Subject: Enclosed palletizing cell for small packers

Hello,

We build end-of-line packing equipment for small food and household-goods packers. Many of them still stack cases by hand. We want to offer them an enclosed gantry palletizing cell that can move to another line when the work changes. We expect to build 60 a year. It belongs in the middle of the market, and cost matters a good deal.

Sealed cartons, typically 420 x 260 x 290 mm and up to 25 kg, arrive lengthwise on a conveyor 740 mm above the floor. The cell stacks them on one EUR pallet, 1200 x 800 x 144 mm, up to 1.5 m high with the pallet. Cases must go down lengthwise or crosswise, within 10 mm of their place. We need 8 cases a minute over two shifts, in dry halls with cardboard dust. A hand pallet truck collects the full pallet from its short end.

Space is tight. Everything, including infeed and operator controls, must fit in 3.7 x 2.2 m with the doors shut, under a 3.8 m ceiling. Our customers' lifting gear takes 1000 kg. They have three-phase 400 V, with 2.5 kW to spare, and air at 6 bar.

Nobody may be able to reach moving parts. Sooner or later the machine will come down on a crooked case, and that must not mean a repair.

We are a sheet-metal and machining shop. Our press brake folds 1250 mm and our mill takes parts up to a metre. At this volume we won't pay for moulds or press tools.

Please tell us plainly where you fall short.

Regards,
Product manager, packing equipment

---

The heaviest job is a 25 kg case carried from the conveyor to the far end of the pallet, 7.5 s apart at 8 a minute. I need three straight axes and a turn. My mass estimates are 59 kg for the bridge, 31 for the carriage, 17 for the mast and 6 for the head. With a case, 138 kg moves lengthwise, 79 kg crosswise and at most 48 kg up and down.

I put conveyor and pallet in line. A conveyor beside the pallet would shorten the cell, but it lengthens the bridge and stands where I want a side door. The pallet lies lengthwise, so the truck enters its short end through two end doors. The mast travels 1535 mm along the cell and 800 mm across, which covers the pick point and every case centre on the pallet.

**Getting the mast under the ceiling**

The grip face must travel from low over the pallet to above a full load. I give it 190 to 1730 mm, a stroke of 1540. A single-piece mast must still reach its upper guide at 2310 mm when it is down, so raised it would stand at 2310 + 1540 = 3850 mm, too high even without its cable chain. I therefore use two aluminium stages, one inside the other. A belt round two rollers in the outer stage makes the inner one travel twice as far. The highest point is then the chain, at about 3390 mm.

The outer stage is a 74 x 100 profile with a slot at the back for that belt. It needs its own extrusion die, the one tool I ask for. The inner stage is 50 x 70 tube. At full reach 345 mm still lies between their pads.

If I count all 48 kg at double travel, the lifting belt holds 2 x 48 x 9.81 = 942 N. A 750 W motor of 2.4 N m through 20:1 and a pulley of 30.56 mm pitch radius gives 2.4 x 20 x 0.9 / 0.03056 = 1414 N. The 4 N m brake holds 4 x 20 / 0.03056, about 2620 N. A 20 mm belt bears 1800 N and the brake could overload it, so this belt is 30 mm wide and bears 2700 N. With the gearbox's friction the brake can hold 2620 / 0.9 = 2910 N, though, so it needs a weaker brake or a still wider belt before release.

**Keeping a long bridge square**

The bridge is 1.35 m long and its shoes' centres are only 240 mm apart along the rails. A belt on one side would pull it askew, so I drive both sides from one cross shaft with the gearbox in the middle. With the rated torque shared evenly, each half of the 25 mm shaft carries 8.6 N m and winds up about 0.06 mm at the belt. If one side took it all, that would be 0.12 mm. The shaft is in two halves because a whole one would be 1.5 m long and the mill takes one metre.

The shaft lies above the beams, so each belt has to dive into its beam. It bends backwards round a 100 mm roller, the least that a steel-cord belt of 8 mm pitch bears.

The lengthwise motor gives 2.4 x 8 x 0.9 / 0.0306 = 565 N at 1.2 m/s. Less about 138 x 9.81 x 0.15 = 203 N of friction, that accelerates 138 kg at 2.6 m/s². Crosswise, a 400 W motor with 10:1 gives 374 N for 79 kg, at 0.96 m/s. A bridge that runs away carries about 100 J into two buffers rated at 100 J each.

For guides I consider ball rails. They want long, true mounting faces, and the 2.5 m beams don't fit the mill. I use filled PTFE shoes between aluminium rails instead. They tolerate cardboard dust, and shims and settable rails take up the beams' errors. At rest with the carriage at one side, the heaviest loaded shoe carries about 450 N on 80 x 18 mm, or 0.3 MPa. Braking with a case held low can more than double that. The price is play. The carriage's pads alone allow 0.2 / 290 x 2020 = 1.4 mm at the foot of a first-layer case, and I estimate 4.5 mm for all slides together.

**Holding a case, and hitting one**

Side clamps need room for their jaws between stacked cases, so I grip from above by vacuum. Eight foam windows give 281 cm², which at 40 kPa holds 1125 N against a case's 245 N. Each window draws through a 1.5 mm hole, so an uncovered one doesn't empty the rest. An ejector runs on the 6 bar supply.

The turn axis has a 100 W motor and a 100:1 gearbox, rated at 9 N m with peaks held to 20. A full case has about 0.51 kg m² of inertia, so 180 degrees a second takes roughly 0.2 s to reach.

The head hangs on four shoulder screws with springs. If it lands on something it lifts, trips a switch after 3 mm and has 8 mm in all. The controller holds the head to 0.4 m/s all the way down. Stopping in the remaining 5 mm asks for 0.4² / (2 x 0.005) = 16 m/s²; from the axis's full 0.96 m/s it would ask for 92. At 0.4 m/s, each millisecond that the signal takes to reach the drive also uses up 0.4 mm.

**A frame for this shop**

Sixty a year suits laser-cut and folded sheet, sawn stock and turned parts. The pillars are 1.9 m long, too long for the brake, so each is a stock channel closed by a 5 mm face plate. The hood is folded in two halves for the same reason. The side beams are 160 x 70 x 5 steel channels. With all 138 kg at the middle of one beam's 2.09 m span, it bends 0.2 mm. The load hangs inside the web, so some twist comes on top and must be measured. Thin walls take their screws in rivet nuts.

The panes are 5 mm polycarbonate, and 10 mm in the end doors, which are locked only at the top. The infeed belt could be touched from under an open conveyor, so a 2 mm sheet lies on the frames' feet below it, folded up at the mouth to about 10 mm from the belt. Guard locks on all three doors open when the drives report standstill, or by their escape release. Emergency stop first brakes the axes, then cuts their torque 0.3 s later and leaves the vacuum on.

I buy motors, gearboxes, belts, chains, rollers and controls. The drives sit in a housing under the conveyor. Leads and hose rise in the pillars and run through chains along both beams, the bridge and the mast. A small chain of 24 mm bend radius inside the mast takes up the telescope's stroke, so only thin high-flex leads and the 8 mm hose go through it.

Assembly starts with plinth, pillars and housing. The mast is lowered into the carriage from above, and the bridge is built round the carriage. The beams are pushed over the bridge's shoes, and this gantry is lowered on to dowels and bolted from above through holes in the beams' top flanges. Posts, cross shaft, head, covers, conveyors, panes and doors follow. The sheet under the infeed belt slides in from the mouth once the conveyors are joined. For service, the bridge's belt arms unscrew from inside, so a belt comes out with the bridge in place.

**Against the brief**

- Cases and pallet: met for 25 kg and the given sizes, turned either way. The typical case is picked with only 18 mm of lengthwise travel to spare.
- Pallet truck: met, with 1.39 m clear between the exit posts' feet.
- Load height 1.5 m: met, as the grip face reaches 1730 mm. A carried 290 mm case then hangs down to 1444 mm, so it can't pass over a finished top layer at 1.5 m. The far row must go down first.
- 8 a minute: to be tested. For the farthest case I reckon two runs of 1.5 s, 3.8 s up and down and 0.5 s for the vacuum, about 7.3 s of the 7.5.
- Within 10 mm: missed as the plough is set. Its 272 mm lane lets a 260 mm case lie 6 mm either way, which with 4.5 mm estimated from play makes 10.5 mm, before the pallet's own play in its locators. The plough must be set closer, the errors added up again and the result tested.
- Two shifts in dust: wear of the shoes and the bare rails is to be tested.
- Floor space: met, at 3352 x 1961 mm over infeed, door grips and console handle. The light barrier that the infeed tunnel needs must fit in the 348 mm of length that are left.
- Ceiling: met, at about 3390 mm of the 3800 with the mast up.
- Mass: estimated at 722 kg. Even a good tenth more stays under 1000 kg, but the first cell must be weighed.
- Moving to another line: missed in part. The frame has no lifting eyes or fork pockets, so safe lifting points must still be worked out. It needs four eyes, at the pillars and exit posts, any two of which bear the whole cell, and their slings must clear the hood, the mast and the screen that the beams need.
- Conveyor height 740 mm: met, with belt and rollers both at 740 mm.
- Supply: 400 V is met. Of the 6 bar, 0.8 is lost in the hose, so the ejector's 40 kPa must be confirmed at 5.2 bar. Motor ratings and the 24 V supply add up to 2.33 kW before losses. They don't all peak together, but at full ratings losses over 7% would exceed the 2.5 kW. The cycle's draw must be worked out, the drives limited to suit, and the 2.5 kW must be measured.
- Crooked case: to be tested, above all the 5 mm stop. The signal's delay must be worked out first, and the lift lengthened or the descent slowed if they don't fit. Slowing only the last 30 mm would not do: a tipped case can stand more than that too high, and the head would meet it at up to 0.96 m/s, which the lift can't absorb. So the head runs at 0.4 m/s all the way down. That is longest for the first layer, about 0.7 m in all: from over the 790 mm high case stop to the pallet, and later down to the next case. Against two slow runs of 30 mm it costs 0.64 x (1 / 0.4 - 1 / 0.96) = 0.93 s, which is in the 7.3 s above.
- Keeping people out: missed in several places. The foot of a locked end door gives an estimated 1.3 mm per newton pulled there, so a firm pull opens a gap; I traded a foot catch for a simple door. The foot of each end door must be held for as long as the door is locked, and the escape release must free it too. The infeed tunnel is also large enough to crawl into. Its mouth is over 1.1 m from anything that the gantry moves, beyond an arm's reach, but it needs a light barrier that lets only cases pass and otherwise stops the gantry and the infeed belt. The cable chains on top of the beams, 2.2 to 2.4 m up, can also be touched. A fixed screen must stand round the tops of the beams, too high to reach over. An arm fits under the side guards too, through gaps up to 175 mm high, and can reach the pallet's edge. Sheet strips, on the side door too, must close these gaps until no hand fits through. How they pass the plinth must be worked out, and how the side panes' feet are held: below the lowest clips, 680 mm up, a pane gives an estimated 3.5 mm per newton pulled. The 55 mm gap between housing and conveyor, in the rear pane, must be closed round the leads as well.
- Shop limits and tooling: met, with the longest fold 1240 mm, the half shafts 758 mm, no moulds or press tools and one extrusion die, whose cost you have yet to agree.
- Cost: not costed. Parts and hours must be priced at 60 a year before release.

The model that follows doesn't have the weaker brake or wider lifting belt, the lifting eyes, the end doors' foot catches, the light barrier, the beams' screen, a hold for the side panes' feet or the closed gaps at the side guards and rear pane. These hold up its release. The 0.4 m/s limit and the plough's closer lane are settings, made before the first trial.

design.py (build123d, millimetres) builds the pieces and their assembly, and ends with product, the parts list, where each made piece names the folder of its shop programs. Its other words: bodies: what moves as one, the first standing still; joins: how the copies of a body hold; joints: a tree, each at 0 in the pose drawn; stops: copies that meet at the end of a range; couples: gears, screws, belts and cables; springs: their two ends; cables: drawn only; order: each copy with the way it comes from, and how far; show: about six seconds of the product at work; slings: cloth or cord fast to two bodies; yearly: how many are made in a year; spec: the ratings, loads, sizes and flows of such a product; drives: what moves each axis; tools: tool points with their payload. Part 1 of 7:

FILE: design.py
"""Enclosed four-axis gantry case palletizer: X bridge, Y carriage, telescopic Z mast and turning vacuum head."""

import math
from functools import cache

from build123d import *


# ================================================================ sizes

SIDES = (-1, 1)  # near, far
MAST_X, MAST_Y, GRIP_Z, HEAD_TURN = 1440, -120, 1180, -15  # where the axes stand
X_RANGE, Y_RANGE, Z_RANGE, C_RANGE = (-745, 790), (-280, 520), (-495, 275), (-120, 150)  # Z: the outer stage; the head goes twice as far

# Frame
CELL_L, HALF, TOP = 2600, 750, 2230
WALL, FACE_T, PROFILE_R = 3, 5, 1
FACE = HALF + FACE_T
PLINTH_L, PLINTH_HALF, PLINTH_Z, TUBE_W, TUBE_H = 920, 760, 35, 50, 100
PLINTH_TOP, CROSS_X, BEARER_W = PLINTH_Z + TUBE_H, 360, 150
FOOT_IN, FOOT_PAD_W, FOOT_PAD_T, PLATE_T = 90, 120, 12, 10
FEET = [(x, s * (PLINTH_HALF - FOOT_IN)) for s in SIDES for x in (FOOT_IN, PLINTH_L - FOOT_IN)]  # inside the plinth's corners
PILLAR_X0, PILLAR_W, PILLAR_D = 140, 250, 150  # stock channel and a face plate, the brake being too short to fold it
PILLAR_X1, PILLAR_X, PILLAR_Y, PILLAR_Z = PILLAR_X0 + PILLAR_W, PILLAR_X0 + PILLAR_W / 2, HALF - PILLAR_D, PLINTH_TOP + 2 * PLATE_T
BEAM_X0, BEAM_H, BEAM_W, BEAM_T, BEAM_END_T = 110, 160, 70, 5, 8  # stock channel
UNDER, BEAM_Z, WEB = TOP - BEAM_H, TOP - BEAM_H / 2, HALF - BEAM_T
END_BEAM_W, TOWER_HALF = 45, HALF - BEAM_W - 2
POST_W, POST_D, POST_PLATE_T = 120, 50, 10
POST_X0, POST_L = CELL_L - POST_W, UNDER - 2 * POST_PLATE_T
GUSSET = [(POST_W, 2210), (60, 2210), (-75, 2140), (-75, 2060), (0, 1890)]
GUARD_POST_X, GUARD_POST_W = 1415, 80
LOW_RAIL_W, LOW_RAIL_H, LOW_RAIL_ZS, TAB_T = 30, 60, (140, 220), 5
LOW_RAIL_XS = (GUARD_POST_X + GUARD_POST_W / 2, PILLAR_X1)
CABLE_HOLE, SMALL_CABLE_HOLE, RISER_Y, UNDER_RAIL_Y = 50, 30, 640, 706
BOLT_Y, TOWER_BOLT_X, DRIVER_HOLE = 692, PILLAR_W / 2 - 38, 17  # the frame's bolts stand beside the belts, each under a hole for the driver
DOWEL_D, DOWEL_L, DOWEL_PLAY, DOWEL_SPOTS = 8, 16, 0.2, [(80, 720), (TOWER_BOLT_X, 615)]  # two for a side beam and one for each tower beam, in each pillar's head
POST_HOLES, POST_HOLE = [(u, z) for u in (-40, 40) for z in (260, 1745, 1900)], 9
LOCATOR_T, LOCATOR_H, LOCATOR_Z, LOCATOR_FOOT, LOCATOR_LEG, LOCATOR_FLARE, LOCATOR_PLAY = 5, 60, 70, 90, 80, (30, 40), 3  # the flare's angle and width
PALLET_STOP_W, PALLET_STOP_T = 76, 15
MAINS_Z, AIR_Z, INLET_Y, CORD_Y, HOUSING_LEADS = 260, 1120, -680, -500, (PILLAR_X + 60, -330)
GLAND, LEAD_HOLE, MAINS_D = 25, 20, 11  # M25 x 1.5 glands, grommets

# Hood
HOOD_TOP, HOOD_FRONT, HOOD_REAR_TOP, HOOD_REAR, HOOD_T, HOOD_LIP, CAP_T, CAP_Z = 2497, 395, 197, 133, 1.5, 20, 6, 2100
HOOD_SLOPE = math.degrees(math.atan2(HOOD_TOP - TOP, HOOD_REAR_TOP - HOOD_REAR))
BAR, BAR_L, BAR_PITCH = 20, 150, 110  # tapped bars that take the covers' screws
LAMP_X, LAMP_Y, LAMP_D, LAMP_STEM, LAMP_BASE, LAMP_TIER = 290, -585, 70, 86, 62, 66

# Belts, pulleys and rollers
BELT_W, BELT_PITCH, BELT_BACK, BELT_LAND, BELT_TIP = 20, 8, 1.5, 0.7, 4.1  # HTD 8M, from the pitch line
Z_BELT_W = 30  # the belt that carries the mast bears the brake's whole torque
PULLEY_TEETH, PULLEY_W, PULLEY_FLANGE, PULLEY_HUB, PULLEY_HUB_L = 24, BELT_W + 6, 66, 44, 12
PULLEY_WS = {"X": PULLEY_W, "Y": PULLEY_W, "Z": Z_BELT_W + 6}
PULLEY_R, HALF_PITCH = PULLEY_TEETH * BELT_PITCH / math.tau, BELT_PITCH / 2
IDLER_D, IDLER_W, IDLER_FLANGE, IDLER_OFFSET = 50, 26, 56, 20  # on a belt's teeth
BACK_D, HOIST_IDLER_W, HOIST_OFFSET = 100, Z_BELT_W + 2, 23  # the least diameter that a steel-cord 8M belt may be bent backwards round
IDLER_BEARING, HOIST_BEARING = (12, 32, 15.9, 18), (17, 40, 17.5, 24)  # 3201 and 3203-2RS C3: bore, outside, width, over the inner ring
IDLER_TOP, WASHER_T, HOIST_WASHER_T = 8.5, 2, 2.5
ECCENTRIC = 1  # each idler's sleeve is turned about its screw to tension the belt
ON_TEETH, ON_BACK = IDLER_D / 2 + BELT_TIP, BACK_D / 2 + BELT_BACK  # pitch radii round an idler
KEYS = {8: (2, 2, 1.2), 10: (3, 3, 1.8), 14: (5, 5, 3), 19: (6, 6, 3.5), 20: (6, 6, 3.5), 22: (6, 6, 3.5), 25: (8, 7, 4)}  # DIN 6885 by shaft: width, height, depth in the shaft
SLIP = 0.04  # play of a keyed shaft in its hub
CLAMP_L, JOINING_L, CLAMP_RIM, CLAMP_T = 66, 98, 11, 8  # eight teeth; twelve where both ends of a belt meet
CLAMP_HOLES, WIDE_CLAMP_HOLES, JOINING_HOLES = ([(u, v) for u in (-pitch, pitch) for v in (-belt / 2 - 5, belt / 2 + 5)] for pitch, belt in ((20, BELT_W), (20, Z_BELT_W), (35, BELT_W)))
CLAMP_GRIP = CLAMP_T + BELT_LAND + BELT_BACK

# Guides of X and Y: two rails with a gap, in which run the shoes and the belt
RAIL_D, RAIL_H, RAIL_GAP, SLIDE_PLAY = 60, 50, 30, 0.1
RAIL_OFFSET, BELT_OFFSET = (RAIL_GAP + RAIL_H) / 2, PLATE_T + IDLER_OFFSET
SHOE_L, SHOE_H, SHOE_BACK, SHOE_TONGUE, SHOE_PITCH, SHOE_POCKET = 80, 60, 10, 18, 44, 14
SHIM_T = 1  # stacked to suit behind each shoe, to set its play
SHOE_SLEEVE, PAD_SLEEVE, SLEEVE_FLANGE_T = (7, 10, 13, 17), (6.6, 9, 12, 32), 2  # bore, hole, flange, length
KEY_HOLE = 8.5  # lets a key reach each shoe's screws in turn
ARM_W, ARM_T, ARM_L = 65, 6, 100
BUFFER, END_BUFFER, STOP_T, RAIL_OVERRUN = 20, 40, 10, 20
SENSOR_L, SENSOR_OUT = 30, 5  # the limit switches lie beyond the buffers' stroke, set to trip 70 before them (X at the pick end 10; Z 35 down, 10 up)
TENSION_SLOT, TENSION_REACH, TENSION_TRAVEL, TENSION_GRIP = 37, 40, 12, 25

# X axis
SHAFT_X, SHAFT_Z, SHAFT_D, JOURNAL_D, BOSS_D, BOSS_H, BOSS_SPIGOT = PILLAR_X, 2324, 25, 20, 76, 14, 50
BALL_6004, BALL_6805 = (20, 42, 12, 27), (25, 37, 7, 28.8)  # bore, outside, width, over the inner ring
SHAFT_GAP, KEY_L = 0.2, 32
SHAFT_L = HALF + BALL_6805[2] + 1
X_BELT_Y = WEB - BELT_OFFSET
KEY_SPOTS = (24, X_BELT_Y + 6)
LOW_IDLER_Z = BEAM_Z - IDLER_D / 2
X_IDLERS = [(x, LOW_IDLER_Z) for x in (SHAFT_X - PULLEY_R + ON_TEETH, CELL_L + BEAM_T - TENSION_GRIP - TENSION_REACH, SHAFT_X + 155)]  # the third lifts the working run into the rails' gap
X_BACK_IDLER = (SHAFT_X + PULLEY_R + ON_BACK, BEAM_Z + 20)
SEAT_T = 6
X_GEAR_DROP = SHAFT_Z - TOP - SEAT_T
TRAY_X0, TRAY_X1, TRAY_Y, TRAY_W, TRAY_H = 400, 2480, 705, 50, 35

# Bridge and Y axis
BRIDGE_HALF, MEMBER_H, MEMBER_W, MEMBER_Z, BRIDGE_END_T = 180, 200, 65, 2200, 8
BRIDGE_TOP, BRIDGE_END = MEMBER_Z + MEMBER_H / 2, WEB - RAIL_D - SHOE_BACK - SHIM_T
MEMBER_HALF, MEMBER_WEB = BRIDGE_END - BRIDGE_END_T, BRIDGE_HALF - WALL
X_STOPS = [MAST_X + end + s * (BRIDGE_HALF + END_BUFFER) for s, end in zip(SIDES, X_RANGE)]
X_RAIL_ENDS = [x - s * (END_BUFFER - RAIL_OVERRUN) for s, x in zip(SIDES, X_STOPS)]
X_BUFFER_Y, X_BUFFER_Z, X_SENSOR_Z = WEB - 91, BEAM_Z + 30, BEAM_Z - 20
X_SHOE, Y_SHOE, CARRIAGE_HALF = 120, 105, 150
Y_STOP_HALF = MAST_Y + Y_RANGE[1] + CARRIAGE_HALF + END_BUFFER
Y_RAIL_HALF = Y_STOP_HALF - END_BUFFER + RAIL_OVERRUN
Y_BUFFER_Z, Y_SENSOR_Z, STRIKER = MEMBER_Z + 45, MEMBER_Z + 82, (30, END_BUFFER, 2 * CARRIAGE_HALF)
Y_BELT_X = BELT_OFFSET - MEMBER_WEB
Y_PULLEY, Y_IDLER = (50 - MEMBER_HALF, MEMBER_Z + BELT_TIP - PULLEY_R), (BRIDGE_END - TENSION_GRIP - TENSION_REACH, MEMBER_Z - IDLER_D / 2)
Y_GEAR_X, END_DECK_Y, END_DECK_HOLE = -106, MEMBER_HALF - 65, (75, 25)
END_DECK_RELIEF = 14  # the cheeks run into it as they squeeze the buffer
Y_BRACKET_W, Y_BRACKET_H, Y_BRACKET_T, Y_BRACKET_L = 60, 90, 8, 140
Y_TENSION_X = 1430  # a key reaches the Y belt's tension screw here, between the far panes and through beam and rail
CHAIN_BOX_X, CHAIN_BOX_L, CHAIN_BOX_W, CHAIN_BOX_H, CHAIN_BOX_LIP, THIN = -85, 115, 74, 126, 60, 2
TROUGH_Z, TROUGH_W, TROUGH_HALF = 2112, 52, 620

# Energy chains
CHAIN_H, CHAIN_W, CHAIN_PITCH, CHAIN_WALL, CHAIN_R, Z_CHAIN_R = 26, 38, 30, 1.5, 85, 70
LINK, MAST_LINK = (CHAIN_H, CHAIN_W, CHAIN_PITCH), (12.5, 30, 20)  # a small chain hangs in the inner stage and takes up the telescope's stroke
MAST_CHAIN_X, MAST_CHAIN_Z, MAST_CHAIN_R, MAST_CHAIN_RUNS = -5.5, 2170, 24, (280, 780)
X_CHAIN_BEND, X_CHAIN_RUNS = (1780, TOP + WALL + CHAIN_H / 2 + CHAIN_R), (425, 425)  # centre of the bend; fixed and moving run
Y_CHAIN_BEND, Y_CHAIN_RUNS, Y_CHAIN_X = (90, TROUGH_Z + THIN + CHAIN_H / 2 + CHAIN_R), (180, 360), BRIDGE_HALF + TROUGH_W / 2
Z_CHAIN_BEND, Z_CHAIN_RUNS = (-Z_CHAIN_R, 3170), (765, 150)
CHAIN_BOX_TOP = X_CHAIN_BEND[1] + CHAIN_R + CHAIN_H / 2 + THIN

# Carriage
CHEEK_X = MEMBER_WEB - RAIL_D - SHOE_BACK - SHIM_T
DECK_Z, DECK_HALF, SHELF_Z, RING_Z, RING_D, RING_T = 2310, 165, 2010, 1943, 330, 12
DECK_TOP, DECK_HOLE = DECK_Z + PLATE_T, (-70, 115)
PAD, PAD_LAP, PAD_H, PAD_HOLES = 45, 15, 30, [(18, -3), (-3, 18)]
BOX_X, BOX_Y, BOX_Z, BOX_W, BOX_H, BOX_D, BOX_LID = -148, -15, 2580, 230, 310, 110, 20
BOARD_W, BOARD_H, BOARD_T, BOARD_LIFT, BOARD_HOLES = 100, 70, 1.6, 12, [(u, v) for u in (-45, 45) for v in (-30, 30)]

# Mast and Z axis
OUTER_W, OUTER_D, MAST_WALL, OUTER_SIDE, OUTER_SLOT, OUTER_Z0, OUTER_Z1 = 74, 100, 4, 6, 44, 1600, 3080
INNER_W, INNER_D, INNER_R, INNER_Z0, INNER_Z1 = 50, 70, 6, 1345, 2640
WINDOW_D, WINDOW_Z, WINDOW_PITCH, WINDOW_HOLES = 20, 1463, 26, 4
CHAIN_PACKING = INNER_D / 2 - MAST_WALL - MAST_CHAIN_R - MAST_LINK[0] / 2
CHAIN_ANCHOR, CHAIN_ANCHOR_Z = (45, (OUTER_D - INNER_D) / 2, 90), 2930
ANCHOR_CAP, ANCHOR_CAP_Z = (50, 35, 12), 3004
PEG_D, PEG_GRIP = 18, 0.1  # each mast pad sits in its stage's wall by a peg, and the other stage keeps it there
MAST_PAD_L, MOUTH_PAD_Z, TOP_PAD_Z, INNER_CLAMP_Z, ANCHOR_Z = 40, 1735, 2615, 2548, 2084
Z_BELT_X, Z_CLAMP_ZS, COVER_T = OUTER_W / 2 + CLAMP_T + BELT_LAND, (1661, OUTER_Z1 - CLAMP_L / 2), 5
Z_PULLEY, DRIVE_PLATE_T, HOIST_SPREAD = (161, 2430), 12, 58
DRIVE_PLATE_Y = -HOIST_OFFSET - DRIVE_PLATE_T
DRIVE_FOOT, DRIVE_FOOT_X, DRIVE_FOOT_L = 40, 65, 95
Z_IDLERS = [(Z_BELT_X + ON_BACK, Z_PULLEY[1] + s * HOIST_SPREAD) for s in SIDES]
Z_MOTOR = (79, 10)  # from the pulley
LOOP_Y, LOOP_ZS, BRACKET_T, BRACKET_HALF = INNER_D / 2 + BELT_BACK + ON_TEETH, (1689, 3006), 12, 42  # the doubling belt's idlers
LOOP_LIFT = 16  # each idler stands above its bracket's middle, so that the mast's foot clears the belt through the buffer's stroke
ANCHOR_Y = LOOP_Y + ON_TEETH + BELT_BACK
Z_STOP_TOP, Z_BUFFER, Z_SENSOR = LOOP_ZS[1] - LOOP_LIFT - BRACKET_HALF + Z_RANGE[0] - BUFFER, (-49, 12), (-46, -15)
CHAIN_BAR, SWITCH_BRACKET_X = (PLATE_T, 60, 45), -90

# Servomotors: flange, length, pilot, bolt circle, bolt, shaft, shaft length
SERVO_750, SERVO_750_BRAKE, SERVO_400, SERVO_100 = (80, 130, 70, 90, 5, 19, 35), (80, 170, 70, 90, 5, 19, 35), (60, 115, 50, 70, 4, 14, 30), (40, 85, 30, 46, 3, 8, 25)
SERVO_FLANGE_T, SOCKET_L, REAR_SOCKET_Y = 8, 9, 7
# Planetary gearboxes: body, length, pilot, bolt circle, bolt, shaft, shaft length
PLANETARY_Y, PLANETARY_40 = (60, 90, 50, 68, 6, 22, 55), (40, 80, 20, 28, 4, 10, 35)
Y_GEAR_HEAD = (80, 50, 15)  # the housing of the taper roller bearings that take the belt's pull: diameter, length, nose

# Turn unit and head
FOOT_W, FOOT_D, FOOT_Z0, FOOT_Z1, FOOT_RECESS, FOOT_RECESS_H, FOOT_PORT = 60, 80, 1315, 1385, 37, 19, 27
FOOT_PLAY, FOOT_LEAD_IN, FOOT_CHAMFER = 0.3, 1, 2  # the socket is milled so much over the measured size of each lot of tube
DISC_D, DISC_Z, DISC_LIP, DISC_WAY, DISC_WAY_D = 235, 1268, 34, (29, 52), 11
DISC_H = FOOT_Z0 - DISC_Z
DISC_OUTLINE = [(50, 0), (DISC_D / 2, 27), (DISC_D / 2, 40), (100, DISC_H)]
FOAM_T, SOLE_T, GASKET_T, MANIFOLD_T, HEAD_W, HEAD_L, EDGE = 12, 4, 1.5, 16, 180, 330, 20
FOAM_SQUEEZE, GASKET_FITTED = 4, 1.2  # a third and a fifth
O_RING, O_RING_GROOVE = (12, 1.5), (2, 1.2)  # bore and cord; width and depth
MANIFOLD_Z = GRIP_Z + FOAM_T + SOLE_T + GASKET_FITTED
MANIFOLD_TOP = MANIFOLD_Z + MANIFOLD_T
CELL_X, CELL_YS, CELL, AIRWAY_W, AIRWAY_D, PORT_D = 42, (-120, -40, 40, 120), 60, 14, 6, 8.5
CELLS = [(s * CELL_X, y) for s in SIDES for y in CELL_YS]
RESTRICTOR_D = 1.5  # an uncovered cell draws 17 l/min; with four of the eight open the rest still hold 550 N
EJECTOR_Y, GAUGE, GAUGE_THREAD = -128, (CELL_X, 138), 9.73  # G1/8
FLOAT_W, FLOAT_L, FLOAT_T, SHOULDER_D, SHOULDER_L = 160, 170, 12, 8, 40
FLOAT_TOP = MANIFOLD_TOP + SHOULDER_L
FLOAT_PINS, FLOAT_SENSORS = [(u, v) for u in (-58, 58) for v in (-62, 62)], [(u, v) for u in (-34, 34) for v in (-70, 70)]
SOLE_HOLES = [(x, y) for x in (-78, 0, 78) for y in (-150, -50, 50, 150)]
HUB_AT, HUB = (-25, 112), (82, 26, 18)
FLOAT_LIFT = SHOULDER_L - FLOAT_T - EDGE  # the head runs down at 0.4 m/s at most, from which the mast stops within this lift
FLOAT_LAND, FLOAT_PLAY, SPRING_POCKET = 3, 0.5, 13  # the shoulder screws run in short lands, so that a head struck at its edge tilts and doesn't wedge
SPRING_D, SPRING_WIRE, SPRING_COILS, SPRING_FITTED, SPRING_FREE = 12, 1.2, 9, SHOULDER_L - FLOAT_LAND, 44
SPINDLE_FLANGE, SPINDLE_FLANGE_T, SPINDLE_PILOT, SPINDLE_THREAD_L = 64, 8, 20, 11
BEARING_Z, BEARING_PRELOAD = DISC_Z + 4, 0.02  # the two bearings stand apart on spacers; the inner one is so much shorter, and the spindle's nut draws it tight
BEARING_ZS, BEARING_GAP = (BEARING_Z, FOOT_Z0 - BALL_6004[2]), FOOT_Z0 - BEARING_Z - 2 * BALL_6004[2]
BEARING_SPACER, SPINDLE_SPACER = (36, 41.9, BEARING_GAP), (20.1, 26, BEARING_GAP - BEARING_PRELOAD)
HOME_SWITCH, HOME_SWITCH_Z, HOME_SWITCH_L = (-23, -82), DISC_Z + 1, 87  # over the path of the shoulder screws' heads, which are its marks

# Pillar covers, console and control housing
STANDOFF_L, COVER_W, COVER_ZS = 30, 200, (160, 1212, 1215, 2060)
COVER_Y, COVER_X = FACE + STANDOFF_L + THIN, PILLAR_X0 + COVER_W / 2
FLARE = [(0, 590), (-62, 228), (0, 228)]
COVER_SPOTS = [(PILLAR_X0 + u, z) for z in (235, 1010, 1245, 2020) for u in (20, COVER_W - 20)]
SEAM_ZS = (1703, 1706)
SEAM_SPOTS = [(PILLAR_X0 + u, z) for z in (1678, 1731) for u in (20, COVER_W - 20)]
CONSOLE_X0, CONSOLE_W, CONSOLE_Z0, CONSOLE_H, CONSOLE_L, HANDLE_D = 162, 146, 1268, 174, 356, 10
HAND_HOLE, STATION_Z, VENT_ZS, STOP_Z, MAIN_SWITCH_Z, CONTROL_X = (250, 1622), 1138, (985, 538), 900, 800, 255
BUTTON_HOLE, VENT, EXIT_BUTTON_Z = 22.3, 96, 1125  # 22 mm control devices
HOUSING_Z0, HOUSING_H, HOUSING_PORT_Z, HOUSING_VENT = 165, 385, 470, (-235, 278, 200, 56)
DOOR_HALF, STRIP_Y, STRIP_HOLE, STRIP_HOLE_AT = 700, 505, 50, (630, 212)
CAMERA_AT, CAMERA_D, CAMERA_OUT = (-668, 2035), 44, 50
BACKPLATE_T = 4
BACKPLATE_X, RAIL_DIN_Z, RAIL_DIN_YS = PILLAR_X0 + THIN + STANDOFF_L + BACKPLATE_T, 350, (-535, 25)
DRIVE_YS, DRIVE_Z, RESISTOR_Y, FILTER_Y = (150, 230, 310, 390), 340, 480, 70
DIN_UNITS = {"Terminal row": (-490, 70, 60, 45), "Circuit breaker": (-425, 54, 85, 70), "Contactor": (-372, 45, 78, 90), "Safety relay": (-273, 45, 100, 115), "Power supply": (-215, 60, 125, 115), "Fuse module": (-165, 36, 90, 100), "Bus coupler": (-90, 110, 100, 70), "Motor starter": (-21, 23, 100, 115), "Roller drive": (6, 25, 100, 100)}  # place, width, height, depth

# Conveyors
CONVEYOR_HALF, CONVEYOR_TOP, SIDE_Z0, SIDE_Z1 = 250, 740, 605, 735
SIDE_OUT, ROLLER_BED, BELT_BED = CONVEYOR_HALF + WALL, (-20, PLINTH_L), (-665, -25)
ROLLER_D, ROLLER_PITCH, ROLLER_COUNT, AXLE_D, BAND_T, CORD_D = 50, 75, 12, 12, 2, 4
AXLE_HEX, STUB_D, STUB_L = 11, 10, 12  # hexagon ends hold the axles against turning; a nut draws the motor roller's tight
BED_X, ROLLER_Z = sum(ROLLER_BED) / 2, CONVEYOR_TOP - ROLLER_D / 2
ROLLER_XS = [BED_X + (k - (ROLLER_COUNT - 1) / 2) * ROLLER_PITCH for k in range(ROLLER_COUNT)]
GROOVE_YS, GROOVE_R = (-232, -218), ROLLER_D / 2 - 5
DRUM_XS, DRUM_Z, ROLLER_HALF, BAND_HALF = (-588, -60), ROLLER_Z - BAND_T, CONVEYOR_HALF - 4, 210
DRUM_JOURNAL, DRUM_ENDS, DRUM_KEY, DRUM_KEY_L = 20, (-268, 330), 312, 25
CROWN, CROWN_HALF = 0.4, 120  # the drive drum tapers from its straight middle to both ends, which keeps the belt centred
BELT_GUARD_XS, BELT_GUARD_HALF, BELT_GUARD_H = (-625, 130), CONVEYOR_HALF - 6, 92  # lies on the frames' feet and keeps hands out of the belt from below
LEG_XS, LEG_W, LEG_D, LEG_TOP, LEG_FOOT_T, TIE_D, TIE_ZS = (825, 75, -470), 50, 25, 600, 6, 16, (400, 505)
LEG_Y, LEG_BASES = SIDE_OUT + WALL + LEG_D / 2, (PLINTH_TOP, PLINTH_TOP, 0)
GUIDE_XS, GUIDE_Z, GUIDE_H, GUIDE_T, GUIDE_ENDS = (BED_X - 300, BED_X + 300), 772, 25, 5, (-10, 890)
GUIDE_Y, FLARE_L, FLARE_ANGLE = CONVEYOR_HALF - STANDOFF_L - GUIDE_T, 135, 15
PLOUGH_PIVOT, PLOUGH_Z, PLOUGH_ANGLE, PLOUGH, PLOUGH_HOLES = (-515, 270), CONVEYOR_TOP + 10, 15, (40, 40, 4, 760), [(22, 20), (22, 275)]  # in the tunnel; it lays each case along the near guide, as set in a lane of 272
PLOUGH_BRACKET, PLOUGH_ARM_L, PLOUGH_SLOT = (40, 80, 6, 50), 125, (30, 90)
HOOP_X, HOOP_HALF, HOOP_ZS, HOOP_D, HOOP_R, HOOP_TAB_T = 156, 310, (640, 1255), 15, 23, 6
SURROUND, SURROUND_ZS, TUNNEL_T, TUNNEL_ZS, TUNNEL_TAB_X = 30, (630, 1260), 4, (760, 1274), -180
SURROUND_X, TUNNEL_HALF, TUNNEL_XS = BELT_BED[0] + SURROUND / 2, SIDE_OUT + SURROUND + TUNNEL_T, (BELT_BED[0], PILLAR_X0 - 12)
INFEED_GEAR_Y, INFEED_GEAR_L, INFEED_MOTOR, INFEED_FEET = -(TUNNEL_HALF + 3), 44, (200, -48), [(70, -38), (215, -38)]

# Guards
PANE_T, PANE_W, PANE_ZS, PANE_R, PANE_Y = 5, 1040, (175, 2195), 35, FACE + 20
PANE_XS = [(-1, 1952), (1, 908), (1, 1952)]
PANE_SLOT, PANE_HOLE = 10, 7.5  # room for the panes to grow and shrink on their screws
KNOB_X, KNOB_Z, KNOB_D, KNOB_H, CLIP_ZS, NEAR_CLIP_ZS, CLIP_GRIP = 373, BEAM_Z - 12, 30, 15, (680, 1210, 1830), (680, 1210, 1900), 15
STILE, STILE_GAP, HINGE_LEAF, HINGE_L, HINGE_T, HINGE_LIFT, DOOR_SWING = 45, 2, 26, 50, 4, 6, 90
SIDE_DOOR_ZS, SIDE_DOOR_XS, LOCK_STILE_X, LOCK_STILE_TOP = (160, 2060), (420, 1395), 1362, 2010
END_DOOR_ZS, HINGE_INSET, END_STILE, END_STILE_Y = (30, 2060), 150, 30, 28
END_DOOR_X = CELL_L + STILE_GAP + STILE
END_PANE_T = 10  # the end doors are locked at the top, and only the pane keeps their foot shut
OPENING_HALF, OPENING_TOP, REAR_PANE_HALF = TUNNEL_HALF + 3, 1280, 622
LOW_OPENING_HALF, LOW_OPENING_TOP = SIDE_OUT + 9, TUNNEL_ZS[0] - 5
LOCK_W, LOCK_L, LOCK_H, TONGUE, TONGUE_Z = 36, 95, 40, (14, 22, 2), 32  # guard-locking switches
SIDE_LOCK_Z = (SIDE_DOOR_ZS[0] + LOCK_STILE_TOP) / 2  # it holds the middle of the lock stile, so that the door's foot can't be pulled open

# Load
PALLET_X, PALLET_Y, PALLET_L, PALLET_W, PALLET_H = PLINTH_L + LOCATOR_T + PALLET_STOP_T + 600, -30, 1200, 800, 144  # EUR pallet
CASE_L, CASE_W, CASE_H = 420, 260, 290
PAYLOAD_KG = 25


# ================================================================ places

X, Y, Z = Vector(1, 0, 0), Vector(0, 1, 0), Vector(0, 0, 1)
BRIDGE, CARRIAGE = Pos(MAST_X, 0, 0), Pos(MAST_X, MAST_Y, 0)
HEAD, HEAD_Y = CARRIAGE * Rot(0, 0, HEAD_TURN), Y.rotate(Axis.Z, HEAD_TURN)


def at(x, y, z, up=Z, along=None):
    """A place whose own z points up and whose own x points along."""
    return Location(Plane((x, y, z), x_dir=(Y if abs(up.X) > 0.9 else X) if along is None else along, z_dir=up))


def laid(x, y, z, run, legs):
    """The place of a length of stock that runs one way, with its legs the other."""
    return at(x, y, z, run, legs.cross(run))


def outboard(s, x, y, z, t):
    """The place of an upright plate, t thick, outward of y on side s."""
    return at(x, s * y + t * (s > 0), z, -Y)


def on(frame, places):
    return [frame * p for p in places]


def square(pitch_circle):
    return [(u * pitch_circle / math.sqrt(8), v * pitch_circle / math.sqrt(8)) for u in SIDES for v in SIDES]


# Each idler's place is the middle of its belt; its z points away from the plate that carries it.
IDLERS = [
    *[at(x, s * X_BELT_Y, z, -s * Y) for s in SIDES for x, z in X_IDLERS],
    BRIDGE * at(Y_BELT_X, *Y_IDLER, X),
    *[CARRIAGE * at(x, 0, z, Y) for x, z in Z_IDLERS],
    *[CARRIAGE * at(0, LOOP_Y, z, X) for z in LOOP_ZS],
    *[at(X_BACK_IDLER[0], s * X_BELT_Y, X_BACK_IDLER[1], -s * Y) for s in SIDES],
]
# Wheel, outer ring, inner ring, washer and sleeve of each idler
IDLER_PARTS = [
    (wheel, f"{bearing} outer ring", f"{bearing} inner ring", f"{bearing} washer", sleeve)
    for wheel, bearing, sleeve, count in (("Idler", "Idler", "Idler sleeve", 7), ("Hoist idler", "Hoist idler", "Hoist idler sleeve", 2), ("Idler", "Idler", "Long idler sleeve", 2), ("Back idler", "Idler", "Idler sleeve", 2))
    for _ in range(count)
]
X_GEAR = at(SHAFT_X, 0, SHAFT_Z)
Y_GEAR = BRIDGE * at(Y_GEAR_X, *Y_PULLEY, -X, -Y)
Z_GEAR = CARRIAGE * at(Z_PULLEY[0], DRIVE_PLATE_Y, Z_PULLEY[1], -Y)
C_GEAR = CARRIAGE * at(0, 0, INNER_Z0, -Z)
MOTORS = [X_GEAR * Pos(0, 0, -X_GEAR_DROP), Y_GEAR * Pos(0, 0, -PLANETARY_Y[1]), Z_GEAR * Pos(*Z_MOTOR, 0), C_GEAR * Pos(0, 0, -PLANETARY_40[1])]
GREY_BOX = CARRIAGE * at(BOX_X, BOX_Y, BOX_Z, -X, -Y)
CONSOLE_X1, CONSOLE_Z, CONSOLE_TIP = CONSOLE_X0 + CONSOLE_W, CONSOLE_Z0 + CONSOLE_H / 2, -FACE - CONSOLE_L
PANEL = at(CONSOLE_X1, -FACE - CONSOLE_L / 2, CONSOLE_Z, X)
INFEED_GEAR = at(DRUM_XS[0], INFEED_GEAR_Y, DRUM_Z, -Y)
HINGES = [
    *[at(PILLAR_X1 + STILE_GAP / 2, -FACE, z, -Y) for z in (SIDE_DOOR_ZS[0] + HINGE_INSET, SIDE_DOOR_ZS[1] - HINGE_INSET)],
    *[at(CELL_L + STILE_GAP / 2, s * FACE, z, s * Y) for s in SIDES for z in (END_DOOR_ZS[0] + HINGE_INSET, END_DOOR_ZS[1] - HINGE_INSET)],
]
DOOR_SWITCHES = [at(GUARD_POST_X - GUARD_POST_W / 2, 10 - FACE, SIDE_LOCK_Z, -X, Z), *[at(END_DOOR_X - 10, s * 85, UNDER, -Z, -Y) for s in SIDES]]
TUBE_Z = PLINTH_Z + TUBE_H / 2
PLOUGH_PLACE = Pos(*PLOUGH_PIVOT, PLOUGH_Z) * laid(0, 0, 0, X.rotate(Axis.Z, -PLOUGH_ANGLE), Z) * Pos(-PLOUGH_HOLES[0][0], 0, -PLOUGH_HOLES[0][1])
PLOUGH_PINS = [(PLOUGH_PLACE * Pos(u, 0, v)).position for u, v in PLOUGH_HOLES]

AT = {
    # Plinth and frame
    "Plinth side": [at(PLINTH_L / 2, s * (PLINTH_HALF - TUBE_W / 2), TUBE_Z, s * X, s * Y) for s in SIDES],
    "Plinth end": [at(TUBE_W / 2, 0, TUBE_Z, Y, -X)],
    "Plinth front": [at(PLINTH_L - TUBE_W / 2, 0, TUBE_Z, -Y)],
    "Plinth cross tube": [laid(CROSS_X, TUBE_W - PLINTH_HALF, TUBE_Z, Y, Z)],
    "Front bearer": [laid(CROSS_X + TUBE_W / 2, s * LEG_Y, TUBE_Z, X, Z) for s in SIDES],
    "Rear bearer": [laid(TUBE_W, s * LEG_Y, TUBE_Z, X, Z) for s in SIDES],
    "Foot pad": [at(*foot, PLINTH_Z - FOOT_PAD_T) for foot in FEET],
    "Levelling foot": [at(*foot, 0) for foot in FEET],
    "Foot nut": [at(*foot, PLINTH_Z) for foot in FEET],
    "Pillar seat": [at(PILLAR_X, s * (PILLAR_Y + 55), PLINTH_TOP) for s in SIDES],
    "Pillar foot": [at(PILLAR_X, s * (PILLAR_Y + 55), PILLAR_Z - PLATE_T, along=-s * X) for s in SIDES],
    "Near pillar": [laid(PILLAR_X, -PILLAR_Y, PILLAR_Z, Z, -Y)],
    "Far pillar": [laid(PILLAR_X, PILLAR_Y, PILLAR_Z, Z, Y)],
    "Near pillar face": [outboard(-1, PILLAR_X, HALF, PILLAR_Z, FACE_T)],
    "Far pillar face": [outboard(1, PILLAR_X, HALF, PILLAR_Z, FACE_T)],
    "Pillar head": [at(PILLAR_X, s * PILLAR_Y, UNDER - PLATE_T, along=s * X) for s in SIDES],
    "Dowel": [at(PILLAR_X + k * u, s * y, UNDER - PLATE_T) for s in SIDES for u, y in DOWEL_SPOTS for k in SIDES],
    "Near beam": [laid(BEAM_X0, -HALF, BEAM_Z, X, Y)],
    "Far beam": [laid(BEAM_X0, HALF, BEAM_Z, X, -Y)],
    "Beam end": [at(CELL_L - BEAM_END_T * (s > 0), s * HALF, BEAM_Z, s * X, s * Y) for s in SIDES],
    "Beam cap": [at(PILLAR_X0, s * (WEB - (BEAM_W - BEAM_T) / 2), BEAM_Z, X) for s in SIDES],
    "X stop plate": [at(x + STOP_T * (k - (s > 0)), s * WEB, BEAM_Z, s * X, s * Y) for s in SIDES for k, x in enumerate(X_STOPS)],
    "Tower beam": [laid(PILLAR_X1, -TOWER_HALF, BEAM_Z, Y, -X), laid(PILLAR_X0, TOWER_HALF, BEAM_Z, -Y, X)],
    "End beam": [laid(CELL_L, -HALF, BEAM_Z, Y, X)],
    "Near post": [laid(POST_X0 + POST_W / 2, POST_D - HALF, POST_PLATE_T, Z, -Y)],
    "Far post": [laid(POST_X0 + POST_W / 2, HALF - POST_D, POST_PLATE_T, Z, Y)],
    "Near post face": [outboard(-1, POST_X0, HALF, POST_PLATE_T, FACE_T)],
    "Far post face": [outboard(1, POST_X0, HALF, POST_PLATE_T, FACE_T)],
    "Post head": [at(POST_X0 + POST_W / 2, s * (HALF - POST_D / 2), UNDER - POST_PLATE_T, along=s * X) for s in SIDES],
    "Post foot": [at(POST_X0 + POST_W / 2, s * (FACE - POST_D / 2), 0) for s in SIDES],
    "Guard post foot": [at(GUARD_POST_X, POST_D / 2 - FACE, 0)],
    "Guard post": [at(GUARD_POST_X, POST_D / 2 - FACE, POST_PLATE_T)],
    "Guard post head": [at(GUARD_POST_X, POST_D / 2 - FACE, UNDER - POST_PLATE_T)],
    "Near low rail": [laid(LOW_RAIL_XS[0] + TAB_T, LOW_RAIL_W / 2 - HALF, LOW_RAIL_ZS[0], X, Z)],
    "Far low rail": [laid(LOW_RAIL_XS[1] + TAB_T, HALF - LOW_RAIL_W / 2, LOW_RAIL_ZS[1], X, Z)],
    "Rail tab": [at(x, s * (HALF - LOW_RAIL_W / 2), z, up) for s, x0, z in zip(SIDES, LOW_RAIL_XS, LOW_RAIL_ZS) for x, up in ((x0, X), (POST_X0, -X))],
    "Pallet locator": [at(PLINTH_L, PALLET_Y + s * (PALLET_W / 2 + LOCATOR_PLAY + LOCATOR_T), LOCATOR_Z, X, -s * Y) for s in SIDES],
    # X axis and hood
    "X rail": [laid(X_RAIL_ENDS[0], s * (WEB - RAIL_D / 2), BEAM_Z + k * RAIL_OFFSET, X, Z) * (Pos() if s < 0 else Rot(0, 0, 180)) for s in SIDES for k in SIDES],
    "Chain tray": [laid(TRAY_X0, s * TRAY_Y, TOP, X, Z) for s in SIDES],
    "Idler plate": [outboard(s, SHAFT_X, WEB - PLATE_T, BEAM_Z, PLATE_T) for s in SIDES],
    "Tension slide": [*[at(X_IDLERS[1][0], s * WEB, X_IDLERS[1][1], -s * Y) for s in SIDES], BRIDGE * at(-MEMBER_WEB, *Y_IDLER, X)],
    "Gearbox seat": [at(SHAFT_X, 0, TOP)],
    "X gearbox": [X_GEAR], "X gearbox input": MOTORS[:1], "X gearbox output": [at(SHAFT_X, 0, SHAFT_Z, Y, Z)],
    "X motor": MOTORS[:1], "X rotor": MOTORS[:1],
    "Half shaft": [at(SHAFT_X, s * SHAFT_GAP, SHAFT_Z, s * Y, Z) for s in SIDES],
    "Shaft key": [at(SHAFT_X, s * (SHAFT_GAP + y), SHAFT_Z + SHAFT_D / 2 - KEYS[SHAFT_D][2], Z, Y) for s in SIDES for y in KEY_SPOTS],
    "X pulley": [at(SHAFT_X, s * X_BELT_Y, SHAFT_Z, s * Y, Z) for s in SIDES],
    "X belt": [at(SHAFT_X, s * X_BELT_Y, SHAFT_Z, -Y) for s in SIDES],
    "Hood cap": [outboard(s, SHAFT_X, HALF, SHAFT_Z, CAP_T) for s in SIDES],
    "Bearing boss": [at(SHAFT_X, s * HALF, SHAFT_Z, s * Y) for s in SIDES],
    "Near hood half": [at(HOOD_FRONT, -HALF / 2, HOOD_TOP, -Z, -X)],
    "Far hood half": [at(HOOD_FRONT, HALF / 2, HOOD_TOP, -Z, -X)],
    "Hood front": [at(HOOD_FRONT - HOOD_T, 0, TOP, X)],
    "Fixing bar": [
        *[p for s in SIDES for p in (laid(HOOD_FRONT - HOOD_T - BAR / 2, s * (HALF - BAR / 2), 2295, Z, X), laid(212, s * (HALF - BAR / 2), HOOD_TOP - HOOD_T - BAR / 2, X, Z))],
        *[laid(PILLAR_X1 - BAR / 2, s * (PILLAR_Y - WALL - BAR / 2), HOUSING_Z0 + z, Z, X) for s in SIDES for z in (20, HOUSING_H - 20 - BAR_L)],
        *[laid(CONSOLE_X1 - BAR / 2, y, CONSOLE_Z - BAR_L / 2, Z, X) for y in (-FACE - WALL - BAR / 2, CONSOLE_TIP + WALL + BAR / 2)],
    ],
    "Signal base": [at(LAMP_X, LAMP_Y, HOOD_TOP)],
    "Signal nut": [at(LAMP_X, LAMP_Y, HOOD_TOP - HOOD_T, -Z)],
    **{name: [at(LAMP_X, LAMP_Y, HOOD_TOP + LAMP_STEM + LAMP_BASE + k * LAMP_TIER)] for k, name in enumerate(("Blue lamp", "Green lamp", "Red lamp", "Signal cap"))},
    "X chain": [at(X_CHAIN_BEND[0], s * TRAY_Y, X_CHAIN_BEND[1], -Y) for s in SIDES],
    # Bridge
    "Rear member": [BRIDGE * laid(-BRIDGE_HALF, -MEMBER_HALF, MEMBER_Z, Y, X)],
    "Front member": [BRIDGE * laid(BRIDGE_HALF, -MEMBER_HALF, MEMBER_Z, Y, -X)],
    "Member end": [BRIDGE * at(k * MEMBER_WEB, s * (MEMBER_HALF - BRIDGE_END_T / 2) + k * BRIDGE_END_T / 2, MEMBER_Z, -k * Y, k * X) for k in SIDES for s in SIDES],
    "Y stop plate": [BRIDGE * outboard(s, MEMBER_WEB, Y_STOP_HALF, MEMBER_Z, STOP_T) for s in SIDES],
    "Y rail": [BRIDGE * laid(k * (MEMBER_WEB - RAIL_D / 2), -Y_RAIL_HALF, MEMBER_Z + j * RAIL_OFFSET, Y, -k * Z) for k in SIDES for j in SIDES],
    "Near bridge end": [BRIDGE * outboard(-1, 0, MEMBER_HALF, MEMBER_Z, BRIDGE_END_T)],
    "Far bridge end": [BRIDGE * outboard(1, 0, MEMBER_HALF, MEMBER_Z, BRIDGE_END_T)],
    "Slide shoe": [*[BRIDGE * at(k * X_SHOE, s * (BRIDGE_END + SHIM_T), BEAM_Z, s * Y) for s in SIDES for k in SIDES], *[CARRIAGE * at(k * (CHEEK_X + SHIM_T), s * Y_SHOE, MEMBER_Z, k * X) for k in SIDES for s in SIDES]],
    "Belt arm": [*[BRIDGE * laid(-s * ARM_L / 2, s * BRIDGE_END, BEAM_Z + BELT_TIP + BELT_BACK, s * X, Z) for s in SIDES], CARRIAGE * laid(-CHEEK_X, -ARM_L / 2, MEMBER_Z + BELT_TIP + BELT_BACK, Y, Z)],
    "Joining clamp": [
        *[BRIDGE * at(0, s * X_BELT_Y, BEAM_Z + BELT_TIP - BELT_LAND - CLAMP_T) for s in SIDES],
        CARRIAGE * at(Y_BELT_X, 0, MEMBER_Z + BELT_TIP - BELT_LAND - CLAMP_T, Z, Y),
        CARRIAGE * at(0, ANCHOR_Y - CLAMP_GRIP, ANCHOR_Z, Y, Z),
    ],
    "Belt clamp": [CARRIAGE * at(0, INNER_D / 2 + CLAMP_GRIP, INNER_CLAMP_Z, -Y, Z)],
    "Wide belt clamp": [CARRIAGE * at(OUTER_W / 2, 0, z, X, Z) for z in Z_CLAMP_ZS],
    "End deck": [BRIDGE * at(0, s * END_DECK_Y, BRIDGE_TOP, along=s * X) for s in SIDES],
    "Chain box": [BRIDGE * at(CHAIN_BOX_X + CHAIN_BOX_L / 2, s * (MEMBER_HALF - THIN + CHAIN_BOX_W / 2), CHAIN_BOX_TOP, -Z, s * X) for s in SIDES],
    "Chain trough": [BRIDGE * at(Y_CHAIN_X, 0, TROUGH_Z, along=Y)],
    "Y gear bracket": [BRIDGE * laid(Y_GEAR_X - Y_BRACKET_T, -MEMBER_HALF, Y_PULLEY[1] - Y_BRACKET_L / 2, Z, Y)],
    "Y gearbox": [Y_GEAR], "Y gearbox input": MOTORS[1:2], "Y gearbox output": [Y_GEAR],
    "Y motor": MOTORS[1:2], "Y rotor": MOTORS[1:2],
    "Y pulley": [BRIDGE * at(Y_BELT_X, *Y_PULLEY, X, -Y)],
    "Y belt": [BRIDGE * at(Y_BELT_X, *Y_PULLEY, X)],
    "Y chain": [BRIDGE * at(Y_CHAIN_X, *Y_CHAIN_BEND, X)],
    # Carriage
    "Cheek": [CARRIAGE * at(k * (CHEEK_X - PLATE_T / 2) - PLATE_T / 2, 0, MEMBER_Z, X) for k in SIDES],
    "Striker bar": [CARRIAGE * laid(CHEEK_X - PLATE_T - STRIKER[0] / 2, -CARRIAGE_HALF, Y_BUFFER_Z, Y, Z)],
    "Deck": [CARRIAGE * at(0, 0, DECK_Z)],
    "Shelf": [CARRIAGE * at(0, 0, SHELF_Z)],
    "Guard ring": [CARRIAGE * at(0, 0, RING_Z)],
    "Corner pad": [CARRIAGE * at(u * OUTER_W / 2, v * OUTER_D / 2, z, up, u * X if u * v * up.Z > 0 else v * Y) for z, up in ((SHELF_Z + PLATE_T, Z), (DECK_Z, -Z)) for u in SIDES for v in SIDES],
    "Belt anchor": [CARRIAGE * at(0, ANCHOR_Y + BAR / 2, SHELF_Z + PLATE_T)],
    "Drive plate": [Z_GEAR * Pos(0, 0, -DRIVE_PLATE_T)],
    "Drive foot": [CARRIAGE * at(DRIVE_FOOT_X, DRIVE_PLATE_Y - DRIVE_FOOT / 2, DECK_TOP + DRIVE_FOOT / 2, X)],
    "Z gearbox": [Z_GEAR], "Z gearbox input": MOTORS[2:3], "Z gearbox output": [Z_GEAR],
    "Z motor": MOTORS[2:3], "Z rotor": MOTORS[2:3],
    "Z pulley": [CARRIAGE * at(Z_PULLEY[0], 0, Z_PULLEY[1], Y, X)],
    "Z stop": [CARRIAGE * at(*Z_BUFFER, DECK_TOP)],
    "Switch bracket": [CARRIAGE * at(SWITCH_BRACKET_X, Z_SENSOR[1], (DECK_TOP + Z_STOP_TOP) / 2, X)],
    "Chain guide": [CARRIAGE * at(0, -2 * Z_CHAIN_R - CHAIN_H / 2, DECK_TOP, -Y)],
    "Box bracket": [CARRIAGE * at(BOX_X, BOX_Y, DECK_TOP, X)],
    "Junction box": [GREY_BOX], "Junction box lid": [GREY_BOX * Pos(0, 0, BOX_D - BOX_LID)],
    "Sensor board": [GREY_BOX * Pos(0, 0, BOARD_LIFT)],
    "Z chain": [CARRIAGE * at(0, *Z_CHAIN_BEND, -X, Z)],
    # Mast
    "Outer stage": [CARRIAGE * at(0, 0, OUTER_Z0)],
    "Inner stage": [CARRIAGE * at(0, 0, INNER_Z0)],
    "Mouth pad": [CARRIAGE * at(k * (OUTER_W / 2 - OUTER_SIDE), 0, MOUTH_PAD_Z, -k * X) for k in SIDES],
    "Top pad": [CARRIAGE * at(k * (OUTER_W / 2 - OUTER_SIDE - SLIDE_PLAY), 0, TOP_PAD_Z, -k * X) for k in SIDES],
    "Idler bracket": [CARRIAGE * at(-OUTER_W / 2 - BRACKET_T, 0, z - LOOP_LIFT, X) for z in LOOP_ZS],
    "Clamp cover": [CARRIAGE * at(Z_BELT_X + BELT_BACK, 0, z, X, Z) for z in Z_CLAMP_ZS],
    "Chain bar": [CARRIAGE * laid(OUTER_SIDE - OUTER_W / 2, CHAIN_H / 2 + PLATE_T / 2, OUTER_Z1 - CHAIN_BAR[1] / 2, X, Z)],
    "Mast chain": [CARRIAGE * at(MAST_CHAIN_X, 0, MAST_CHAIN_Z, -X, -Z)],
    "Chain anchor": [CARRIAGE * at(0, MAST_WALL + (CHAIN_ANCHOR[1] - OUTER_D) / 2, CHAIN_ANCHOR_Z)],
    "Anchor cap": [CARRIAGE * at(0, -OUTER_D / 2, ANCHOR_CAP_Z, -Y)],
    "Z belt": [CARRIAGE * at(Z_PULLEY[0], 0, Z_PULLEY[1], -Y)],
    "Doubling belt": [CARRIAGE * at(0, LOOP_Y, LOOP_ZS[0], X)],
    # Turn unit and head
    "Mast foot": [CARRIAGE * at(0, 0, FOOT_Z0)],
    "C gearbox": [C_GEAR], "C gearbox input": MOTORS[3:], "C gearbox output": [HEAD * at(0, 0, INNER_Z0, -Z)],
    "C motor": MOTORS[3:], "C rotor": MOTORS[3:],
    "Turn disc": [CARRIAGE * at(0, 0, DISC_Z)],
    "Home switch": [CARRIAGE * at(*HOME_SWITCH, HOME_SWITCH_Z)],
    "Spindle bearing outer ring": [CARRIAGE * at(0, 0, z) for z in BEARING_ZS],
    "Bearing spacer": [CARRIAGE * at(0, 0, BEARING_Z + BALL_6004[2])],
    "Spindle spacer": [HEAD * at(0, 0, BEARING_Z + BALL_6004[2])],
    "Spindle": [HEAD * at(0, 0, FLOAT_TOP)],
    "Spindle nut": [HEAD * at(0, 0, FOOT_Z0)],
    "Float plate": [HEAD * at(0, 0, FLOAT_TOP - FLOAT_T)],
    "Shoulder screw": [HEAD * at(*p, MANIFOLD_TOP) for p in FLOAT_PINS],
    "Overload spring": [HEAD * at(*p, MANIFOLD_TOP) for p in FLOAT_PINS],
    "Manifold": [HEAD * at(0, 0, MANIFOLD_Z)],
    "Gasket": [HEAD * at(0, 0, MANIFOLD_Z - GASKET_FITTED)],
    "Sole plate": [HEAD * at(0, 0, GRIP_Z + FOAM_T)],
    "Grip foam": [HEAD * at(0, 0, GRIP_Z)],
    "Edge bar": [HEAD * laid(k * (HEAD_W - EDGE) / 2, -HEAD_L / 2, MANIFOLD_TOP + EDGE / 2, Y, Z) for k in SIDES],
    "Head end": [HEAD * outboard(s, 0, HEAD_L / 2, MANIFOLD_TOP, WALL) for s in SIDES],
    "Ejector": [HEAD * at(0, EJECTOR_Y, MANIFOLD_TOP)],
    "Port seal": [HEAD * at(0, EJECTOR_Y, MANIFOLD_TOP + O_RING_GROOVE[1] / 2)],
    "Sensor hub": [HEAD * at(*HUB_AT, MANIFOLD_TOP)],
    "Vacuum gauge": [HEAD * at(*GAUGE, MANIFOLD_TOP)],
    # Buffers and switches of all axes
    "End buffer": [
        *[at(x, s * X_BUFFER_Y, X_BUFFER_Z, up) for s in SIDES for x, up in zip(X_STOPS, (X, -X))],
        *[BRIDGE * at(CHEEK_X - END_BUFFER / 2, s * Y_STOP_HALF, Y_BUFFER_Z, -s * Y) for s in SIDES],
    ],

    "Buffer": [CARRIAGE * at(*Z_BUFFER, SHELF_Z, -Z), CARRIAGE * at(*Z_BUFFER, Z_STOP_TOP)],
    "Limit switch": [
        *[at(x, -X_BUFFER_Y, X_SENSOR_Z, up) * Pos(0, 0, SENSOR_OUT) for x, up in zip(X_STOPS, (X, -X))],
        *[BRIDGE * at(CHEEK_X - PLATE_T / 2, s * (Y_STOP_HALF - SENSOR_OUT), Y_SENSOR_Z, -s * Y) for s in SIDES],
        CARRIAGE * at(*Z_SENSOR, SHELF_Z - SENSOR_OUT, -Z), CARRIAGE * at(*Z_SENSOR, Z_STOP_TOP + SENSOR_OUT),
    ],
    "Proximity switch": [HEAD * at(*p, MANIFOLD_TOP + FLOAT_LIFT + 1, -Z) for p in FLOAT_SENSORS],  # each trips after 3 of the head's 8 of lift
    # Covers, console and controls
    "Control cover": [at(COVER_X, -COVER_Y, COVER_ZS[0], Y, -X)],
    "Console cover": [at(COVER_X, -COVER_Y, COVER_ZS[2], Y, -X)],
    "Top cover": [at(COVER_X, -COVER_Y, SEAM_ZS[1], Y, -X)],
    "Lower far cover": [at(COVER_X, COVER_Y, COVER_ZS[0], -Y)],
    "Upper far cover": [at(COVER_X, COVER_Y, COVER_ZS[2], -Y)],
    "Console case": [at(CONSOLE_X0, -FACE - CONSOLE_L / 2, CONSOLE_Z, X)],
    "Console root": [at(CONSOLE_X0 + CONSOLE_W / 2, -FACE, CONSOLE_Z, -Y)],
    "Console tip": [at(CONSOLE_X0 + CONSOLE_W / 2, CONSOLE_TIP + WALL, CONSOLE_Z, -Y)],
    "Console handle": [at(CONSOLE_X0 + CONSOLE_W / 2, CONSOLE_TIP, CONSOLE_Z0 + 20, Z, -X)],
    "Panel PC": [PANEL], "Panel screen": [PANEL],
    "Button station": [at(CONTROL_X + 15, -COVER_Y, STATION_Z, -Y)],
    "Exit button": [at(POST_X0 + POST_W / 2, -FACE, EXIT_BUTTON_Z, -Y)],
    "Filter grille": [at(CONTROL_X, -COVER_Y, z, -Y) for z in VENT_ZS],
    "Stop button": [at(CONTROL_X, -COVER_Y, STOP_Z, -Y)],
    "Push button": [at(CONTROL_X + k * 48, -COVER_Y, STOP_Z + 4, -Y) for k in SIDES],
    "Main switch": [at(CONTROL_X, -COVER_Y, MAIN_SWITCH_Z, -Y)],
    "Housing shell": [at(PILLAR_X0, 0, HOUSING_Z0 + HOUSING_H / 2, X)],
    "Housing end": [outboard(s, PILLAR_X, PILLAR_Y - WALL, HOUSING_Z0 + HOUSING_H / 2, WALL) for s in SIDES],
    "Housing door": [at(PILLAR_X1, 0, HOUSING_Z0 + HOUSING_H / 2, X)],
    "Door strip": [at(PILLAR_X1 + THIN + WALL * (s < 0), 0, HOUSING_Z0, s * X, s * Y) for s in SIDES],
    "Camera": [at(PILLAR_X1, *CAMERA_AT, X)],
    "Housing grille": [at(PILLAR_X1 + THIN, *HOUSING_VENT[:2], X)],
    "Backplate": [at(BACKPLATE_X - BACKPLATE_T, 0, HOUSING_Z0 + HOUSING_H / 2, X)],
    "Mounting rail": [at(BACKPLATE_X, sum(RAIL_DIN_YS) / 2, RAIL_DIN_Z, X)],
    "Servo drive": [at(BACKPLATE_X, y, DRIVE_Z, X) for y in DRIVE_YS],
    "Braking resistor": [at(BACKPLATE_X, RESISTOR_Y, DRIVE_Z, X)],
    "Mains filter": [at(BACKPLATE_X, FILTER_Y, DRIVE_Z, X)],
    **{name: [at(BACKPLATE_X, y + k * (w + 5), RAIL_DIN_Z, X) for k in range(1 + (name == "Contactor"))] for name, (y, w, *_) in DIN_UNITS.items()},
    "Mains gland": [at(PILLAR_X0, INLET_Y, MAINS_Z, -X)],
    "Cable gland": [at(*HOUSING_LEADS, HOUSING_Z0 + HOUSING_H)],
    "Cable bush": [*[at(PILLAR_X, s * (PILLAR_Y - WALL), HOUSING_PORT_Z, -s * Y) for s in SIDES], *[at(PILLAR_X, s * RISER_Y, UNDER) for s in SIDES]],
    "Earth stud": [
        at(PILLAR_X + 20, -480, HOUSING_Z0 + HOUSING_H - THIN, -Z), at(PILLAR_X1, -420, 450, -X, -Y),
        at(PILLAR_X - 35, -FACE, 680, -Y, -Z), at(CONTROL_X - 55, THIN - COVER_Y, 770, Y, Z),
    ],
    "Air service unit": [at(PILLAR_X0, -680, 1000, -X, -Y)],
    # Conveyors
    "Roller frame": [at(BED_X, s * SIDE_OUT, SIDE_Z0, -s * Y, s * X) for s in SIDES],
